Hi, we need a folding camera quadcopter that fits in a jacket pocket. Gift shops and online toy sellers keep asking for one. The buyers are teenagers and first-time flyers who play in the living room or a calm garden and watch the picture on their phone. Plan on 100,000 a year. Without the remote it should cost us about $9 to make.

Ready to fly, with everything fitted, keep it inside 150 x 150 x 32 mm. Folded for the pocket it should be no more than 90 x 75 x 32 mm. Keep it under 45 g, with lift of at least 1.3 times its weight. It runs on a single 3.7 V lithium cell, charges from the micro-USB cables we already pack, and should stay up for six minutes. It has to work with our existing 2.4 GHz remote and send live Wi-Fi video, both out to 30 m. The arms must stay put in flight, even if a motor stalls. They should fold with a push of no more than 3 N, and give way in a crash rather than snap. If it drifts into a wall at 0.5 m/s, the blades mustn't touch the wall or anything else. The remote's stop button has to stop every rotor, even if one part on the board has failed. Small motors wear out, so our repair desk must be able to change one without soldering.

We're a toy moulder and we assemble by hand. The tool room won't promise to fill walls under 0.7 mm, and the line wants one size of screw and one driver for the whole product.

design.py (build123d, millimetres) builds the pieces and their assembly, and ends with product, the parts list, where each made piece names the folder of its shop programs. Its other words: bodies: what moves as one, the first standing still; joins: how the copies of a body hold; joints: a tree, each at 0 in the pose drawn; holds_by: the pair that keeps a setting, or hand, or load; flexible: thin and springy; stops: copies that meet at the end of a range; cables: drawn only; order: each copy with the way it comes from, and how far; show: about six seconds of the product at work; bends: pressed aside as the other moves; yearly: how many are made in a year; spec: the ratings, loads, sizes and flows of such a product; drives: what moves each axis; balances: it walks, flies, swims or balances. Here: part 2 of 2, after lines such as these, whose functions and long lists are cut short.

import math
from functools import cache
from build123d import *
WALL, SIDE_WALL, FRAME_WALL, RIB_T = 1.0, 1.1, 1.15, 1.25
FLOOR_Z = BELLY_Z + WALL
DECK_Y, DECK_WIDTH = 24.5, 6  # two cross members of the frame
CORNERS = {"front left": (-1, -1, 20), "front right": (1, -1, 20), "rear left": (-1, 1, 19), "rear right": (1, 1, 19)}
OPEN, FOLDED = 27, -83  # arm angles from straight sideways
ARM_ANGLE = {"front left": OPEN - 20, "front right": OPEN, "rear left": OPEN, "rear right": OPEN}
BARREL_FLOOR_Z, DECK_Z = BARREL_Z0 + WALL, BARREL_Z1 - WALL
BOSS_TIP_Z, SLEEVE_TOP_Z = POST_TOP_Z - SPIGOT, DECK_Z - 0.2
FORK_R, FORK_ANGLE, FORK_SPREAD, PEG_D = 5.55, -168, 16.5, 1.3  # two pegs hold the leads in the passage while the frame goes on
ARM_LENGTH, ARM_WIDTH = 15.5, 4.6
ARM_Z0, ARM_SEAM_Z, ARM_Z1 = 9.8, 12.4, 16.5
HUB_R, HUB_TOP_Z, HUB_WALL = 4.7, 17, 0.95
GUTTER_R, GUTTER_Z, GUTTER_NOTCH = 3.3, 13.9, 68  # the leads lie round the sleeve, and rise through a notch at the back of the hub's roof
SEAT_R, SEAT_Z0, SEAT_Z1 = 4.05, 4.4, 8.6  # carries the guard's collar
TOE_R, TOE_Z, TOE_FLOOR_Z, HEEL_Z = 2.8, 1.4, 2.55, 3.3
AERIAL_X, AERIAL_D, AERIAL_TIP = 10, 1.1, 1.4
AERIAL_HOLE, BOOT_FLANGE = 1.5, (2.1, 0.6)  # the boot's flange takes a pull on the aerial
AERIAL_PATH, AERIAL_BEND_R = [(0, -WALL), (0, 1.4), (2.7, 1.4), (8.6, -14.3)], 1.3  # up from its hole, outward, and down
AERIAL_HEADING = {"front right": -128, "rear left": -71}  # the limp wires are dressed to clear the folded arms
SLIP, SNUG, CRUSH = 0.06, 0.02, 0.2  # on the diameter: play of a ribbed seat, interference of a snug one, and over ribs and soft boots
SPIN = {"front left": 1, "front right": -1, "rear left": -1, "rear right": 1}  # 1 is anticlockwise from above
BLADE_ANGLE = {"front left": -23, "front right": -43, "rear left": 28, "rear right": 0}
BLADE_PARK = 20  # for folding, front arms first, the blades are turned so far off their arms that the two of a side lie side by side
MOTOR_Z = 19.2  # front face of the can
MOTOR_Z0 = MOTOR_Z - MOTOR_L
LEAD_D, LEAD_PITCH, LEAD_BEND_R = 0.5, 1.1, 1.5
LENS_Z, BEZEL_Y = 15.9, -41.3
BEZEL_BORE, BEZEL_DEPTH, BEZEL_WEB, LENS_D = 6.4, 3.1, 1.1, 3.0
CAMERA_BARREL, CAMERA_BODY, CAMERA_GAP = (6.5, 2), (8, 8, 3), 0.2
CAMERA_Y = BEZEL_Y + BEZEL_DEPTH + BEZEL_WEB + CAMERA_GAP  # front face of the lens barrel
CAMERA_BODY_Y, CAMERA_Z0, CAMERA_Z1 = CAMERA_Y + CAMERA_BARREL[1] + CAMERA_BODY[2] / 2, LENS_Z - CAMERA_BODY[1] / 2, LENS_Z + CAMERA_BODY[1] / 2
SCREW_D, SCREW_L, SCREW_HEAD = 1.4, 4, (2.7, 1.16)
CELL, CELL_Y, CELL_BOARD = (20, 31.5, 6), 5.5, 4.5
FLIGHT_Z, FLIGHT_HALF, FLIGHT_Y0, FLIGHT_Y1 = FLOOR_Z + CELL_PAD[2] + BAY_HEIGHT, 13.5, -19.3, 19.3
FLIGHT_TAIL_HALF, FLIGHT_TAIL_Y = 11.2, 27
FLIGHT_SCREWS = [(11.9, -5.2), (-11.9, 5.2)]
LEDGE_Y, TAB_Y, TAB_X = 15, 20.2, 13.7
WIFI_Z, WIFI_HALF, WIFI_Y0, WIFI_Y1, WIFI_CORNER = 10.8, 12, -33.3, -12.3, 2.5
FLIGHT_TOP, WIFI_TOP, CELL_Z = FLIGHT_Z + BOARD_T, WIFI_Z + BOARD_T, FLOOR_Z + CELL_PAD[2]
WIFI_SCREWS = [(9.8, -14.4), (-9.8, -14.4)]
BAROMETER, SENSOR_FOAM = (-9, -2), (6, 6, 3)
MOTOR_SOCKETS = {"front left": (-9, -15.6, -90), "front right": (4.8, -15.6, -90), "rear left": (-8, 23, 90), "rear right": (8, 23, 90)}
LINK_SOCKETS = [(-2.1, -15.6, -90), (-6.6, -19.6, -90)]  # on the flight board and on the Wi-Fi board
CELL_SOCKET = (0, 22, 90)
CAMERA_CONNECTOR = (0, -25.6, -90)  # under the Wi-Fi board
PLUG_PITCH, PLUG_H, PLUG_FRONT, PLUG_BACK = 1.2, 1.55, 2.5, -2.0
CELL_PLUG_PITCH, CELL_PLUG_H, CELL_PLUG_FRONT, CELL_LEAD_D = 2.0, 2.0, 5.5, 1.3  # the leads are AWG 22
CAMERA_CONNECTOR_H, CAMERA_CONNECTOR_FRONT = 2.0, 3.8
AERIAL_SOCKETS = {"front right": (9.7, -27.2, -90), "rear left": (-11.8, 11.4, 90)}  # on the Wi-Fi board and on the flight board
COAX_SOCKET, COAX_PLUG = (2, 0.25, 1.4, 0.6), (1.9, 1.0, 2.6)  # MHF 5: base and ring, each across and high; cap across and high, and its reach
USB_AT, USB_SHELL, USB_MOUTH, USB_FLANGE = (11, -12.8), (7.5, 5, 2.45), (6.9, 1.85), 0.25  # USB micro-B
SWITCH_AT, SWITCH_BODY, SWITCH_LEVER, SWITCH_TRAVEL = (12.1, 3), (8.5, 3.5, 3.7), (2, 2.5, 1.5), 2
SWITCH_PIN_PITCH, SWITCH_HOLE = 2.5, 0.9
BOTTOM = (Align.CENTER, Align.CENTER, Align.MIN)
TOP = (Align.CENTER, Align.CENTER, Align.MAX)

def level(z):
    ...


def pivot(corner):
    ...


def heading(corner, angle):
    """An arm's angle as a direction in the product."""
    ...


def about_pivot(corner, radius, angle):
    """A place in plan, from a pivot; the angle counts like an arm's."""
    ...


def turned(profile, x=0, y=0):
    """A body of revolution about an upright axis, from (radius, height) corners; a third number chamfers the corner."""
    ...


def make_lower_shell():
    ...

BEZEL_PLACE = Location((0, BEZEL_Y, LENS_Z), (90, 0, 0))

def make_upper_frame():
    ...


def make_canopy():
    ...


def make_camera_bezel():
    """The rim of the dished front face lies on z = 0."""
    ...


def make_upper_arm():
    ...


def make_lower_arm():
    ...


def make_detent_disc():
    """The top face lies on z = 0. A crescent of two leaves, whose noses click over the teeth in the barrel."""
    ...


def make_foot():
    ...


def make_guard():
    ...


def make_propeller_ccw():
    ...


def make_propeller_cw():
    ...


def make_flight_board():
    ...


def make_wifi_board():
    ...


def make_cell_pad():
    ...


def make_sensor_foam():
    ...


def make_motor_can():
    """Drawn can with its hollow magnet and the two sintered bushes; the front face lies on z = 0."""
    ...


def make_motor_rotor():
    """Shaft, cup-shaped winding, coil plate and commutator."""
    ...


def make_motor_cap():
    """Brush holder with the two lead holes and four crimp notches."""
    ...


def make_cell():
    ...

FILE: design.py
def make_cell_protection():
    width, length, height = CELL
    with BuildPart() as board:
        with Locations((0, (length - CELL_BOARD) / 2, height / 2)):
            Box(width - 1.5, CELL_BOARD, 3.6)
        fillet(board.faces().sort_by(Axis.Y)[-1].edges(), 0.5)
    return board.part


def make_camera():
    """Lens barrel and sensor housing; the barrel's front face lies on z = 0."""
    with BuildPart() as camera:
        Cylinder(CAMERA_BARREL[0] / 2, CAMERA_BARREL[1], align=TOP)
        Cone(LENS_D / 2 - 0.7, LENS_D / 2 - 0.2, 0.4, align=TOP, mode=Mode.SUBTRACT)
        with Locations((0, 0, -CAMERA_BARREL[1])):
            Box(*CAMERA_BODY, align=TOP)
    return camera.part


def plug_body(ways, grip=0):
    """A flat 1.2 mm plug, keyed by one cut corner; its leads leave along +x."""
    half, back, front = ways * PLUG_PITCH / 2 + 0.3 - grip, PLUG_BACK + 0.7 + grip, PLUG_FRONT - 0.4 - grip
    with BuildPart() as plug:
        with BuildSketch(level(0.3)):
            Polygon((back, -half), (front, -half), (front, half), (back + 0.7, half), (back, half - 0.7), align=None)
        extrude(amount=PLUG_H - 0.3)
    return plug.part


def plug_socket(ways):
    with BuildPart() as socket:
        with Locations(((PLUG_FRONT + PLUG_BACK) / 2, 0)):
            Box(PLUG_FRONT - PLUG_BACK, ways * PLUG_PITCH + 1.8, PLUG_H, align=BOTTOM)
        add(plug_body(ways, 0.01), mode=Mode.SUBTRACT)
        with Locations((PLUG_FRONT, 0, 0.6)):
            Box(1.2, ways * PLUG_PITCH - 0.2, PLUG_H, align=BOTTOM, mode=Mode.SUBTRACT)
    return socket.part


def make_cell_plug(grip=0):
    with BuildPart() as plug:
        with BuildSketch(Plane.YZ.offset(-1.5)):
            half, low, high = CELL_PLUG_PITCH + 0.7 - grip, 0.3 + grip, CELL_PLUG_H - 0.3 - grip
            Polygon((-half, low), (half, low), (half, high - 0.5), (half - 0.5, high), (-half, high), align=None)
        extrude(amount=CELL_PLUG_FRONT + 1.5)
    return plug.part


def make_cell_socket():
    with BuildPart() as socket:
        with Locations((0.35, 0)):
            Box(7.6, 8, CELL_PLUG_H, align=BOTTOM)
        add(make_cell_plug(0.01), mode=Mode.SUBTRACT)
    return socket.part


def make_camera_socket():
    with BuildPart() as socket:
        with Locations((CAMERA_CONNECTOR_FRONT - 2.25, 0)):
            Box(4.5, 17.4, CAMERA_CONNECTOR_H, align=BOTTOM)
        with Locations((CAMERA_CONNECTOR_FRONT, 0, 0.8)):
            Box(1, 12.6, 0.4, mode=Mode.SUBTRACT)
    return socket.part


def make_aerial_socket():
    base, base_h, ring, ring_h = COAX_SOCKET
    with BuildPart() as socket:
        Box(base, base, base_h, align=BOTTOM)
        Cylinder(ring / 2, ring_h, align=BOTTOM)
    return socket.part


def make_aerial_plug():
    """Its lead leaves along +x."""
    (_, low, ring, ring_h), (cap, high, reach) = COAX_SOCKET, COAX_PLUG
    with BuildPart() as plug:
        with BuildSketch(level(low)):
            Circle(cap / 2)
            Rectangle(reach, 0.9, align=(Align.MIN, Align.CENTER))
        extrude(amount=high - low)
        Cylinder((ring - SNUG) / 2, ring_h, align=BOTTOM, mode=Mode.SUBTRACT)
    return plug.part


def make_usb_socket():
    """USB micro-B; the mouth faces +x."""
    width, depth, height = USB_SHELL
    with BuildPart() as socket:
        for half, low, high, x, mode in ((width / 2, 0, height, 3.35 - depth, Mode.ADD),
                                         (width / 2 + USB_FLANGE, -USB_FLANGE, height + USB_FLANGE, 2.85, Mode.ADD),
                                         (USB_MOUTH[0] / 2, 0.3, 0.3 + USB_MOUTH[1], -0.3, Mode.SUBTRACT)):
            with BuildSketch(Plane.YZ.offset(x)) as section:
                Polygon((0.8 - half, low), (half - 0.8, low), (half, low + 0.8), (half, high), (-half, high), (-half, low + 0.8), align=None)
                fillet(section.vertices(), 0.3)
            extrude(amount=3.35 - x, mode=mode)
        with Locations((1.1, 0, 1.55)):
            Box(3, 5, 0.6)
    return socket.part


def make_switch_body():
    length, depth, height = SWITCH_BODY
    with BuildPart() as body:
        Box(depth, length, height, align=BOTTOM)
        with Locations((depth / 2, 0, height / 2)):
            Box(2, SWITCH_LEVER[0] + SWITCH_TRAVEL + 0.04, SWITCH_LEVER[2] + 0.1, mode=Mode.SUBTRACT)
        with GridLocations(0, SWITCH_PIN_PITCH, 1, 3):
            Box(0.4, 0.6, 2, align=TOP)
    return body.part


def make_switch_lever():
    """At the front end of its travel: off."""
    width, reach, height = SWITCH_LEVER
    with BuildPart() as lever:
        with Locations((SWITCH_BODY[1] / 2 - 0.95, -SWITCH_TRAVEL / 2, SWITCH_BODY[2] / 2)):
            Box(reach + 0.95, width, height, align=(Align.MIN, Align.CENTER, Align.CENTER))
    return lever.part


def make_aerial():
    with BuildPart() as aerial:
        with BuildLine(Plane.XZ) as path:
            FilletPolyline(*AERIAL_PATH, radius=AERIAL_BEND_R)
        with BuildSketch(level(-WALL)):
            Circle(AERIAL_D / 2)
        sweep(path=path.line)
        x, z = AERIAL_PATH[-1]
        with Locations((x, 0, z)):
            Sphere(AERIAL_TIP / 2)
        boot, (flange, depth) = (AERIAL_HOLE + CRUSH) / 2, BOOT_FLANGE  # soft
        add(turned([(0, -0.1), (boot - 0.2, -0.1), (boot, -0.4), (boot, -WALL - 0.05), (flange / 2, -WALL - 0.25), (flange / 2, -WALL - depth), (0, -WALL - depth)]))
    return aerial.part


def make_screw():
    diameter, height = SCREW_HEAD
    with BuildPart() as screw:
        add(turned([(0, -SCREW_L), (0.15, -SCREW_L), (SCREW_D / 2, 1.1 - SCREW_L), (SCREW_D / 2, 0), (diameter / 2, 0), (diameter / 2, 0.65), (0.95, height), (0, height)]))
        with Locations((0, 0, height)), PolarLocations(0, 2, 0, 180):
            Box(1.5, 0.35, 0.7, align=TOP, mode=Mode.SUBTRACT)
    return screw.part


# ---------------------------------------------------------------- places

CAMERA_PLACE = BEZEL_PLACE * Pos(0, 0, BEZEL_Y - CAMERA_Y)
UPSIDE_DOWN = Rot(180, 0, 0)


def arm_place(corner):
    return Location((*pivot(corner), 0), heading(corner, ARM_ANGLE[corner]))


def pod_place(corner, z=0):
    return arm_place(corner) * Pos(ARM_LENGTH, 0, z)


def prop_place(corner):
    return Location(pod_place(corner).position, BLADE_ANGLE[corner])


def aerial_place(corner):
    return Location((arm_place(corner) * Pos(AERIAL_X, 0, ARM_Z1)).position, AERIAL_HEADING[corner])


def socket_place(spot, z):
    return Location((spot[0], spot[1], z), spot[2])


MOTOR_PLUG_PLACES = {c: socket_place(spot, FLIGHT_TOP) for c, spot in MOTOR_SOCKETS.items()}
LINK_PLUG_PLACES = [socket_place(spot, z) for spot, z in zip(LINK_SOCKETS, (FLIGHT_TOP, WIFI_TOP))]
CELL_PLUG_PLACE, CAMERA_CONNECTOR_PLACE = socket_place(CELL_SOCKET, FLIGHT_TOP), socket_place(CAMERA_CONNECTOR, WIFI_Z) * UPSIDE_DOWN
AERIAL_PLUG_PLACES = {c: socket_place(spot, z) for (c, spot), z in zip(AERIAL_SOCKETS.items(), (WIFI_TOP, FLIGHT_TOP))}
CCW, CW = [[c for c in CORNERS if SPIN[c] == spin] for spin in (1, -1)]

if __name__ == "__main__":
    upper_arm, lower_arm, disc, foot, guard = make_upper_arm(), make_lower_arm(), make_detent_disc(), make_foot(), make_guard()
    ccw, cw, screw, aerial = make_propeller_ccw(), make_propeller_cw(), make_screw(), make_aerial()
    can, rotor, cap = make_motor_can(), make_motor_rotor(), make_motor_cap()
    motor_socket, motor_plug, link_socket, link_plug = plug_socket(2), plug_body(2), plug_socket(4), plug_body(4)
    aerial_socket, aerial_plug = make_aerial_socket(), make_aerial_plug()
    assembly = Compound(children=[
        Location() * make_lower_shell(),  # Lower shell-1
        Location() * make_upper_frame(),  # Upper frame-1
        Location() * make_canopy(),  # Canopy-1
        BEZEL_PLACE * make_camera_bezel(),  # Camera bezel-1
        CAMERA_PLACE * make_camera(),  # Camera-1
        *[arm_place(c) * upper_arm for c in CORNERS],  # Upper arm
        *[arm_place(c) * lower_arm for c in CORNERS],  # Lower arm
        *[arm_place(c) * Pos(0, 0, ARM_Z0) * disc for c in CORNERS],  # Detent disc
        *[pod_place(c) * foot for c in CORNERS],  # Foot
        *[pod_place(c) * guard for c in CORNERS],  # Guard
        *[pod_place(c, MOTOR_Z) * can for c in CCW],  # Motor can CCW
        *[pod_place(c, MOTOR_Z) * rotor for c in CCW],  # Motor rotor CCW
        *[pod_place(c, MOTOR_Z) * cap for c in CCW],  # Motor end cap CCW
        *[pod_place(c, MOTOR_Z) * can for c in CW],  # Motor can CW
        *[pod_place(c, MOTOR_Z) * rotor for c in CW],  # Motor rotor CW
        *[pod_place(c, MOTOR_Z) * cap for c in CW],  # Motor end cap CW
        *[prop_place(c) * ccw for c in CCW],  # Propeller CCW
        *[prop_place(c) * cw for c in CW],  # Propeller CW
        *[aerial_place(c) * aerial for c in AERIAL_HEADING],  # Aerial
        Pos(0, CELL_Y - CELL_BOARD / 2, FLOOR_Z) * make_cell_pad(),  # Cell pad-1
        Pos(0, CELL_Y, CELL_Z) * make_cell(),  # Cell-1
        Pos(0, CELL_Y, CELL_Z) * make_cell_protection(),  # Cell protection-1
        Pos(0, 0, FLIGHT_Z) * make_flight_board(),  # Flight board-1
        Pos(0, 0, WIFI_Z) * make_wifi_board(),  # WiFi board-1
        Pos(*BAROMETER, FLIGHT_TOP) * make_sensor_foam(),  # Sensor foam-1
        Pos(*USB_AT, FLIGHT_TOP) * make_usb_socket(),  # USB socket-1
        Pos(*SWITCH_AT, FLIGHT_TOP) * make_switch_body(),  # Switch body-1
        Pos(*SWITCH_AT, FLIGHT_TOP) * make_switch_lever(),  # Switch lever-1
        *[place * motor_socket for place in MOTOR_PLUG_PLACES.values()],  # Motor socket
        *[place * motor_plug for place in MOTOR_PLUG_PLACES.values()],  # Motor plug
        *[place * link_socket for place in LINK_PLUG_PLACES],  # Link socket
        *[place * link_plug for place in LINK_PLUG_PLACES],  # Link plug
        CELL_PLUG_PLACE * make_cell_socket(),  # Cell socket-1
        CELL_PLUG_PLACE * make_cell_plug(),  # Cell plug-1
        CAMERA_CONNECTOR_PLACE * make_camera_socket(),  # Camera socket-1
        *[place * aerial_socket for place in AERIAL_PLUG_PLACES.values()],  # Aerial socket
        *[place * aerial_plug for place in AERIAL_PLUG_PLACES.values()],  # Aerial plug
        *[Pos(*pivot(c), BOSS_TIP_Z - WALL) * UPSIDE_DOWN * screw for c in CORNERS],  # Screw
        *[Pos(0, y, DECK_Z) * UPSIDE_DOWN * screw for y in (-DECK_Y, DECK_Y)],  # Screw
        *[Pos(x, y, FLIGHT_TOP) * screw for x, y in FLIGHT_SCREWS],  # Screw
        *[Pos(x, y, WIFI_TOP) * screw for x, y in WIFI_SCREWS],  # Screw
    ])


# ---------------------------------------------------------------- leads

def through(body, place, point, way):
    """A point of a cable and its direction, given in the coordinates of a place."""
    at = (place * Pos(*point)).position
    return [body, list(at), list(((place * Pos(*Vector(point) + Vector(way))).position - at).normalized())]


def way_out_of_arm(corner, tier):
    """Along the channel, round the sleeve, up through the notch and out between the pegs; tier is 0, 1 or 2, from below.
    The notch swings as far to one side of the pegs as to the other, so the leads are longest as drawn; half way they give 2.5 mm to their bow in the body."""
    side, end, x = CORNERS[corner]
    arm, hand, z = f"{corner} arm", side * end, GUTTER_Z + tier * (LEAD_D + 0.1)
    ring = lambda angle: Location((*pivot(corner), 0), heading(corner, ARM_ANGLE[corner] + angle))
    rise, over = FORK_ANGLE - (OPEN + FOLDED) / 2 + 9.5 * (tier - 1), HUB_TOP_Z + 0.4 + tier * LEAD_D
    riser = Vector(*about_pivot(corner, GUTTER_R, ARM_ANGLE[corner] + rise), over)
    fork = Vector(*about_pivot(corner, FORK_R, FORK_ANGLE + 4.5 * (tier - 1.5)), over)
    across, outward = (fork - riser).normalized(), end * 0.45 if tier else 0
    return [through(arm, arm_place(corner), (5.6, 0, z), (-1, 0, 0)),
            *[through(arm, ring(angle), (GUTTER_R, 0, z), (0, -hand, 0)) for angle in (-25, -70, rise + 25)],
            through(arm, ring(rise), (GUTTER_R, 0, z + LEAD_BEND_R), UP),
            ["body", list(riser + across * LEAD_BEND_R), list(across)],
            ["body", [side * (x - 7), fork.Y + outward, over - 0.2], [-side, outward, -0.2]]]


def motor_lead(corner, pole):
    """The plus lead (pole 1) goes to pin 1 of the plug; the motor's own hand then sets the way that it turns."""
    side, end, _ = CORNERS[corner]
    arm, pod, y = f"{corner} arm", pod_place(corner), pole * LEAD_PITCH / 2
    duct, plug = -3.65, MOTOR_PLUG_PLACES[corner]
    colours = ("black", "white") if corner in CCW else ("blue", "red")
    tier = 2 if pole == side * end else 1
    bow = [through("body", plug, (PLUG_FRONT + 3.2 - 0.6 * tier, -side * (1.1 + 0.55 * tier), 1.5 + 0.4 * tier), (0, side, 0))] if end > 0 else []
    return {"d": LEAD_D, "finish": f"{colours[pole > 0]} plastic", "through": [
        through(arm, pod, (0, y, MOTOR_Z0 + 0.3), DOWN),
        through(arm, pod, (duct / 2, y, TOE_FLOOR_Z + 0.27), (-1, 0, 0)),
        through(arm, pod, (duct, y, MOTOR_Z0 + 0.3), UP),
        through(arm, pod, (duct, y, 11), UP),
        through(arm, pod, (duct - 3, y, 14.2), (-1, 0, 0.2)),
        *way_out_of_arm(corner, tier), *bow,
        through("body", plug, (PLUG_FRONT - 0.4, -pole * PLUG_PITCH / 2, 1), (-1, 0, 0))]}


def aerial_feed(corner, *on_the_way):
    _, height, reach = COAX_PLUG
    return {"d": LEAD_D, "finish": "grey plastic", "through": [
        through(f"{corner} arm", arm_place(corner), (AERIAL_X, 0, ARM_Z1 - WALL - BOOT_FLANGE[1]), DOWN),
        through(f"{corner} arm", arm_place(corner), (AERIAL_X - 2, 0, 13), (-1, 0, 0)),
        *way_out_of_arm(corner, 0), *on_the_way,
        through("body", AERIAL_PLUG_PLACES[corner], (reach, 0, height - 0.35), (-1, 0, 0))]}


def cell_lead(side, colour):
    x, y, bend = side * CELL_PLUG_PITCH / 2, CELL_SOCKET[1] + CELL_PLUG_FRONT, 3 * CELL_LEAD_D
    high = FLIGHT_TOP + CELL_PLUG_H / 2
    return {"d": CELL_LEAD_D, "finish": f"{colour} plastic", "through": [
        ["body", [x, CELL_Y + CELL[1] / 2, CELL_Z + CELL[2] / 2], [0, 1, 0]], ["body", [x, y, high - 2 * bend], [0, 1, 0]],
        ["body", [x, y + bend, high - bend], UP], ["body", [x, y, high], [0, -1, 0]]]}


def link_lead(k, colour):
    y, (upper, lower) = (k - 1.5) * PLUG_PITCH, LINK_PLUG_PLACES
    x = (upper.position.X + lower.position.X) / 2 + y
    return {"d": 0.6, "finish": f"{colour} plastic", "through": [
        through("body", upper, (PLUG_FRONT - 0.4, y, 1), (1, 0, 0)), ["body", [upper.position.X + y, -22, FLIGHT_TOP + 2.2], [0, -1, 0]],
        ["body", [x, -25, FLIGHT_TOP], [-0.8, 0, -0.6]], through("body", lower, (PLUG_FRONT - 0.4, y, 1), (-1, 0, 0))]}


def camera_flex():
    """It is latched into its socket on the bench, and the camera and the Wi-Fi board go in together."""
    mouth = CAMERA_CONNECTOR_FRONT
    return {"d": 0.15, "finish": "orange plastic", "through": [
        ["body", [0, CAMERA_BODY_Y + CAMERA_BODY[2] / 2 - 0.4, CAMERA_Z0], DOWN],
        through("body", CAMERA_CONNECTOR_PLACE, (mouth + 1, 0, 0.8), (-1, 0, 0)),
        through("body", CAMERA_CONNECTOR_PLACE, (mouth - 0.5, 0, 0.8), (-1, 0, 0))]}


# ---------------------------------------------------------------- product

MOTOR = {hand: f"coreless brushed motor 0615 for drones, {hand}, 6 x 15, shaft 0.8, 3.7 V 1.2 A, 50000 rpm free, 1.2 ohm, with {leads} leads"
         for hand, leads in (("CCW", "white and black"), ("CW", "red and blue"))}
BATTERY = "lithium polymer pouch cell 602030, 3.7 V, 0.25 Ah, 30C, 60C in bursts, with 13 A protection board and thermistor"
SWITCH = "slide switch SPDT, 8.5 x 3.7, 2 mm travel, lever 2.5, right angle, 0.5 A"
NUMBER = {corner: k + 1 for k, corner in enumerate(CORNERS)}
AERIAL = {corner: [f"Aerial-{k + 1}"] for k, corner in enumerate(AERIAL_HEADING)}
UP, DOWN = [0, 0, 1], [0, 0, -1]
GUARD_OFF = 24  # a guard is pulled off downward before its arm folds right in
ROTOR_RPM = 26000  # at full throttle; it hovers at 21000


def of(corner, *pieces):
    return [f"{piece}-{NUMBER[corner]}" for piece in pieces]


def handed(corner, *pieces):
    """Copies of pieces that come in two hands."""
    hand, corners = ("CCW", CCW) if corner in CCW else ("CW", CW)
    return [f"{piece} {hand}-{corners.index(corner) + 1}" for piece in pieces]


def copies(piece, first, last):
    return [f"{piece}-{k}" for k in range(first, last + 1)]


def moulded(folder, material, finish):
    return {"folder": folder, "material": material, "finish": finish}


def connector(name, finish, grams):
    return {"bought": name, "material": "nylon, tinned brass", "finish": finish, "grams": grams}


def fold_range(corner):
    return [ARM_ANGLE[corner] - OPEN, ARM_ANGLE[corner] - FOLDED]


def parked(corner):
    """The turn of a rotor that lays its blades ready for folding."""
    end = CORNERS[corner][1]
    return round((heading(corner, ARM_ANGLE[corner] + end * BLADE_PARK) - BLADE_ANGLE[corner]) * SPIN[corner] % 180)


def joints(corner):
    side, end, _ = CORNERS[corner]
    axis = list(pod_place(corner, MOTOR_Z).position)
    return [{"name": f"{corner} fold", "type": "hinge", "on": "body", "moves": f"{corner} arm", "at": [*pivot(corner), ARM_SEAM_Z], "axis": [0, 0, -side * end],
             "range": fold_range(corner), "after": {f"{corner} rotor": parked(corner), f"{corner} guard": GUARD_OFF}, "lifted": True,
             "holds_by": [*of(corner, "Detent disc"), "Lower shell-1"]},
            {"name": f"{corner} rotor", "type": "hinge", "on": f"{corner} arm", "moves": f"{corner} rotor", "at": axis, "axis": [0, 0, SPIN[corner]]},
            {"name": f"{corner} guard", "type": "slide", "on": f"{corner} arm", "moves": f"{corner} guard", "at": list(pod_place(corner, SEAT_Z1).position), "axis": DOWN,
             "range": [0, GUARD_OFF], "comes_out": True, "lifted": True, "holds_by": of(corner, "Guard", "Lower arm")}]


def arm_steps(corner):
    return {"group": f"{corner} arm", "steps": [
        {"put": of(corner, "Upper arm")},
        {"put": handed(corner, "Motor can", "Motor rotor", "Motor end cap"), "from": DOWN, "travel": 15},
        *[{"put": [aerial], "in_place": "threaded"} for aerial in AERIAL.get(corner, [])],  # tip first, from inside
        {"put": of(corner, "Lower arm"), "from": DOWN, "travel": 15},
        {"put": of(corner, "Foot", "Detent disc"), "from": DOWN, "travel": 12}]}


product = {
    "name": "Foldable pocket quadcopter drone with camera",
    "yearly": 100000,
    "balances": True,
    "pieces": {
        "Lower shell": moulded("lower_shell", "ABS", "black plastic"),
        "Upper frame": moulded("upper_frame", "ABS", "black plastic"),
        "Canopy": moulded("canopy", "ABS", "#5b7fbe paint"),
        "Camera bezel": moulded("camera_bezel", "ABS", "black plastic"),
        "Upper arm": moulded("upper_arm", "PC-ABS", "black plastic"),
        "Lower arm": moulded("lower_arm", "PC-ABS", "black plastic"),
        "Detent disc": {**moulded("detent_disc", "acetal (POM)", "white plastic"), "flexible": True},
        "Foot": moulded("foot", "TPE", "black rubber"),
        "Guard": moulded("guard", "ABS", "#c4c8ca plastic"),
        "Propeller CCW": {"bought": "propeller 45, CCW, two blades, for a 0.8 shaft, made to drawing", "material": "PP", "finish": "#2b2e30 plastic", "grams": 0.21},
        "Propeller CW": {"bought": "propeller 45, CW, two blades, for a 0.8 shaft, made to drawing", "material": "PP", "finish": "#2b2e30 plastic", "grams": 0.21},
        "Flight board": {"folder": "flight_board", "material": "FR4", "finish": "green"},
        "WiFi board": {"folder": "wifi_board", "material": "FR4", "finish": "green"},
        "Cell pad": {"folder": "cell_pad", "material": "foam", "finish": "white foam"},
        "Sensor foam": {"folder": "sensor_foam", "material": "foam", "finish": "dark grey foam"},
        **{f"Motor can {hand}": {"bought": name, "material": "steel, nickel plated", "finish": "nickel", "grams": 1.45} for hand, name in MOTOR.items()},
        **{f"Motor rotor {hand}": {"bought": name, "material": "copper winding on a steel shaft", "finish": "copper", "grams": 0.3} for hand, name in MOTOR.items()},
        **{f"Motor end cap {hand}": {"bought": name, "material": "nylon", "finish": "white plastic", "grams": 0.05} for hand, name in MOTOR.items()},
        "Cell": {"bought": BATTERY, "material": "foil pouch, lithium polymer", "finish": "silver foil", "grams": 6.5},
        "Cell protection": {"bought": BATTERY, "material": "circuit board under polyimide tape", "finish": "yellow tape", "grams": 0.5},
        "Camera": {"bought": "camera module OV2640 with JPEG encoder, 8 x 8, 2.8 V, on a short 24-way flexible cable", "material": "plastic", "finish": "black plastic", "grams": 0.45},
        "Aerial": {"bought": "2.4 GHz wire aerial, sleeve 1.1, with a moulded boot, on a coaxial lead", "material": "copper wire in pvc", "finish": "#e8e6de plastic", "grams": 0.06, "flexible": True},
        "USB socket": {"bought": "USB micro-B socket, surface mount, 5 V 1.8 A", "material": "stainless steel", "finish": "steel", "grams": 0.2},
        "Switch body": {"bought": SWITCH, "material": "zinc steel", "finish": "zinc steel", "grams": 0.24},
        "Switch lever": {"bought": SWITCH, "material": "pom", "finish": "light grey plastic", "grams": 0.03},
        "Motor socket": connector("Pico-EZmate socket, 2 ways, 1.2 pitch, 3 A", "black plastic", 0.03),
        "Motor plug": connector("Pico-EZmate plug, 2 ways, keyed, 3 A", "white plastic", 0.02),
        "Link socket": connector("Pico-EZmate socket, 4 ways, 1.2 pitch, 2 A", "black plastic", 0.05),
        "Link plug": connector("Pico-EZmate plug, 4 ways, keyed, 2 A", "white plastic", 0.04),
        "Cell socket": connector("Pico-Lock socket, 2 ways, 2.0 pitch, 6.5 A", "black plastic", 0.14),
        "Cell plug": connector("Pico-Lock plug, 2 ways, keyed, 6.5 A", "white plastic", 0.08),
        "Camera socket": connector("flexible cable socket, 24 ways, 0.5 pitch", "white plastic", 0.22),
        "Aerial socket": connector("MHF 5 coaxial socket, surface mount", "brass", 0.01),
        "Aerial plug": connector("MHF 5 coaxial plug, for a 0.5 lead", "brass", 0.01),
        "Screw": {"bought": f"TAPPING {SCREW_D}x{SCREW_L}", "finish": "blackened steel"},
    },
    "bodies": {
        "body": ["Lower shell-1"],
        **{f"{c} arm": of(c, "Upper arm", "Lower arm", "Detent disc", "Foot") + handed(c, "Motor can", "Motor end cap") + AERIAL.get(c, []) for c in CORNERS},
        **{f"{c} rotor": handed(c, "Motor rotor", "Propeller") for c in CORNERS},
        **{f"{c} guard": of(c, "Guard") for c in CORNERS},
        "switch lever": ["Switch lever-1"],
    },
    "joins": [
        ["Camera bezel-1", "Upper frame-1", "press"], ["Camera-1", "Lower shell-1", "press"],
        ["Cell pad-1", "Lower shell-1", "glue"], ["Cell-1", "Cell pad-1", "glue"], ["Cell protection-1", "Cell-1", "solder"], ["Sensor foam-1", "Flight board-1", "glue"],
        *[[part, "Flight board-1", "solder"] for part in ["USB socket-1", "Switch body-1", "Cell socket-1", "Link socket-1", "Aerial socket-2", *copies("Motor socket", 1, 4)]],
        *[[part, "WiFi board-1", "solder"] for part in ["Link socket-2", "Camera socket-1", "Aerial socket-1"]],
        ["Cell plug-1", "Cell socket-1", "press"], *[[f"{kind} plug-{k}", f"{kind} socket-{k}", "press"] for kind in ("Link", "Aerial") for k in (1, 2)],
        *[join for c in CORNERS for join in (
            [*of(c, "Upper arm", "Lower arm"), "snap"], [*handed(c, "Motor can"), *of(c, "Upper arm"), "press"],
            [*of(c, "Detent disc", "Lower arm"), "press"], [*of(c, "Foot", "Lower arm"), "snap"],
            [*handed(c, "Propeller", "Motor rotor"), "press"], [*of(c, "Motor plug", "Motor socket"), "press"])],
        *[[*AERIAL[c], *of(c, "Upper arm"), "press"] for c in AERIAL],
    ],
    "joints": [
        *[joint for c in CORNERS for joint in joints(c)],
        {"name": "power", "type": "slide", "on": "body", "moves": "switch lever", "at": [*SWITCH_AT, FLIGHT_TOP + SWITCH_BODY[2] / 2], "axis": [0, 1, 0],
         "range": [0, SWITCH_TRAVEL], "holds_by": ["Switch lever-1", "Switch body-1"]},
    ],
    "stops": [{"joint": f"{c} fold", "at": at, "between": [*of(c, "Lower arm"), "Lower shell-1"]} for c in CORNERS for at in fold_range(c)],
    "bends": [[*of(c, "Detent disc"), "Lower shell-1"] for c in CORNERS],
    # The winding gives 14000 rpm a volt: 0.74 mN m at 26000 rpm and 1.2 A, and 1.8 mN m stalled
    "drives": [{"joint": f"{c} rotor", "by": handed(c, "Motor can", "Motor rotor"), "rated": 0.00074, "peak": 0.0018, "speed": ROTOR_RPM * 6} for c in CORNERS],
    # Cell, 3.7 V, 7.5 A and 15 A in bursts: two AWG 22 leads to the 6.5 A plug J1 of the flight board. Its thermistor acts on its own protection board, so it has no lead.
    # It gives 2.5 A hovering and 5.9 A at full throttle when full. Its protection cuts at 13 A, above the 11.5 A of four motors at rest on a full cell.
    # Motor rail, 3.7 V: from J1 through a 5 milliohm shunt and the main transistor Q5, which conducts only while the controller arms it.
    # It arms it through the watchdog U9, which cuts Q5 0.1 s after the last pulse; the program gives a pulse only while the remote's last message is under 0.3 s old.
    # So the switch and the remote's stop button both part all motors from the cell, even if a motor's own transistor has failed.
    # The controller reads the shunt through U7, motor by motor as their pulses are staggered; it holds the sum to 6 A and each to 2.8 A, and disarms after 0.3 s of stall.
    # Motors, 1.2 A each and 2.8 A at peak: the 5 A transistors Q1 to Q4, the 3 A plugs J2 to J5, and a pair of 0.5 leads through each arm.
    # Switched rail, 3.7 V, 0.3 A: switch SW1 feeds the 3.0 V regulator (controller, motion sensor, barometer, radio, green light) and the buck-boost converter U8.
    # Wi-Fi board, 3.3 V, 0.2 A and 0.5 A in bursts: from U8, which holds it down to 2.5 V in, through the four-wire link; 2.8 V and 1.2 V go on to the camera.
    # After a minute on the ground the processor powers the camera down and stops sending, until the motors are armed.
    # Charging: 5 V, 0.25 A from the USB socket, and the charger lights the red light whether the switch is on or off; Q7 cuts the switched rail while the cable is in.
    # Aerials: a coaxial lead from a socket on each board, beside the motor pair.
    "cables": [
        *[motor_lead(c, pole) for c in CORNERS for pole in (-1, 1)],
        aerial_feed("front right", ["body", [10, -30.3, FLIGHT_TOP + 1], [-0.2, -1, -0.2]], ["body", [9.7, -32, WIFI_TOP + 2.7], DOWN]),
        aerial_feed("rear left", ["body", [-10.6, FLIGHT_TAIL_Y - 2, FLIGHT_TOP + 0.7], [0, -1, 0]], ["body", [-11.2, TAB_Y, FLIGHT_TOP + 0.7], [0, -1, 0]]),
        cell_lead(1, "red"), cell_lead(-1, "black"),
        *[link_lead(k, colour) for k, colour in enumerate(("red", "black", "yellow", "white"))],
        camera_flex(),
    ],
    "order": [
        {"put": ["Lower shell-1"]},
        {"put": ["Cell pad-1"], "from": UP, "travel": 15},
        {"put": ["Cell-1", "Cell protection-1"], "from": UP, "travel": 15},
        {"group": "WiFi unit", "steps": [
            {"put": ["WiFi board-1"]},
            {"put": ["Link socket-2", "Aerial socket-1"], "from": UP, "travel": 5},
            {"put": ["Camera socket-1"], "from": DOWN, "travel": 5},
            {"put": ["Link plug-2"], "from": UP, "travel": 5}]},
        {"put": ["@WiFi unit", "Camera-1"], "from": UP, "travel": 15},
        {"put": copies("Screw", 9, 10), "from": UP, "travel": 12},
        {"group": "flight unit", "steps": [
            {"put": ["Flight board-1"]},
            {"put": ["USB socket-1", "Cell socket-1", "Link socket-1", "Aerial socket-2", *copies("Motor socket", 1, 4), "Sensor foam-1"], "from": UP, "travel": 5},
            {"put": ["Switch body-1", "Switch lever-1"], "from": UP, "travel": 8}]},
        {"put": ["@flight unit"], "from": UP, "travel": 12},
        {"put": copies("Screw", 7, 8), "from": UP, "travel": 12},
        {"put": ["Link plug-1"], "from": UP, "travel": 8},
        *[step for c in CORNERS for step in (arm_steps(c), {"put": [f"@{c} arm"], "from": UP, "travel": 22})],
        {"put": copies("Motor plug", 1, 4) + copies("Aerial plug", 1, 2), "from": UP, "travel": 12},  # they come on their leads, which are laid between the pegs
        {"put": ["Cell plug-1"], "path": [[0, 6, 0], [0, 0, 10]]},
        {"group": "top", "steps": [
            {"put": ["Upper frame-1"]},
            {"put": ["Camera bezel-1"], "path": [[0, 2.4, 0], [0, 0, -15]]},
            {"put": ["Canopy-1"], "from": UP, "travel": 10},
            {"put": copies("Screw", 5, 6), "from": DOWN, "travel": 15}]},
        {"put": ["@top"], "from": UP, "travel": 20},
        {"put": copies("Screw", 1, 4), "from": DOWN, "travel": 20},
        {"put": [copy for c in CORNERS for copy in handed(c, "Propeller")], "from": UP, "travel": 10},
        {"put": copies("Guard", 1, 4), "from": DOWN, "travel": 30},
    ],
    "show": [
        {"move": {"front left fold": fold_range("front left")[0], "power": SWITCH_TRAVEL}, "seconds": 0.6},
        {"move": {f"{c} rotor": 1440 + parked(c) for c in CORNERS}, "seconds": 2.6, "steady": True},
        *[{"move": {f"{c} fold": fold_range(c)[0] + fold for c in CORNERS if SPIN[c] == spin}, "seconds": 0.8} for spin in (-1, 1) for fold in (60, 0)],
    ],
    "spec": {"grams": 36, "volts": 3.7, "watts": 8.5, "run_hours": 0.1, "use": "toy", "rpm": ROTOR_RPM},
}
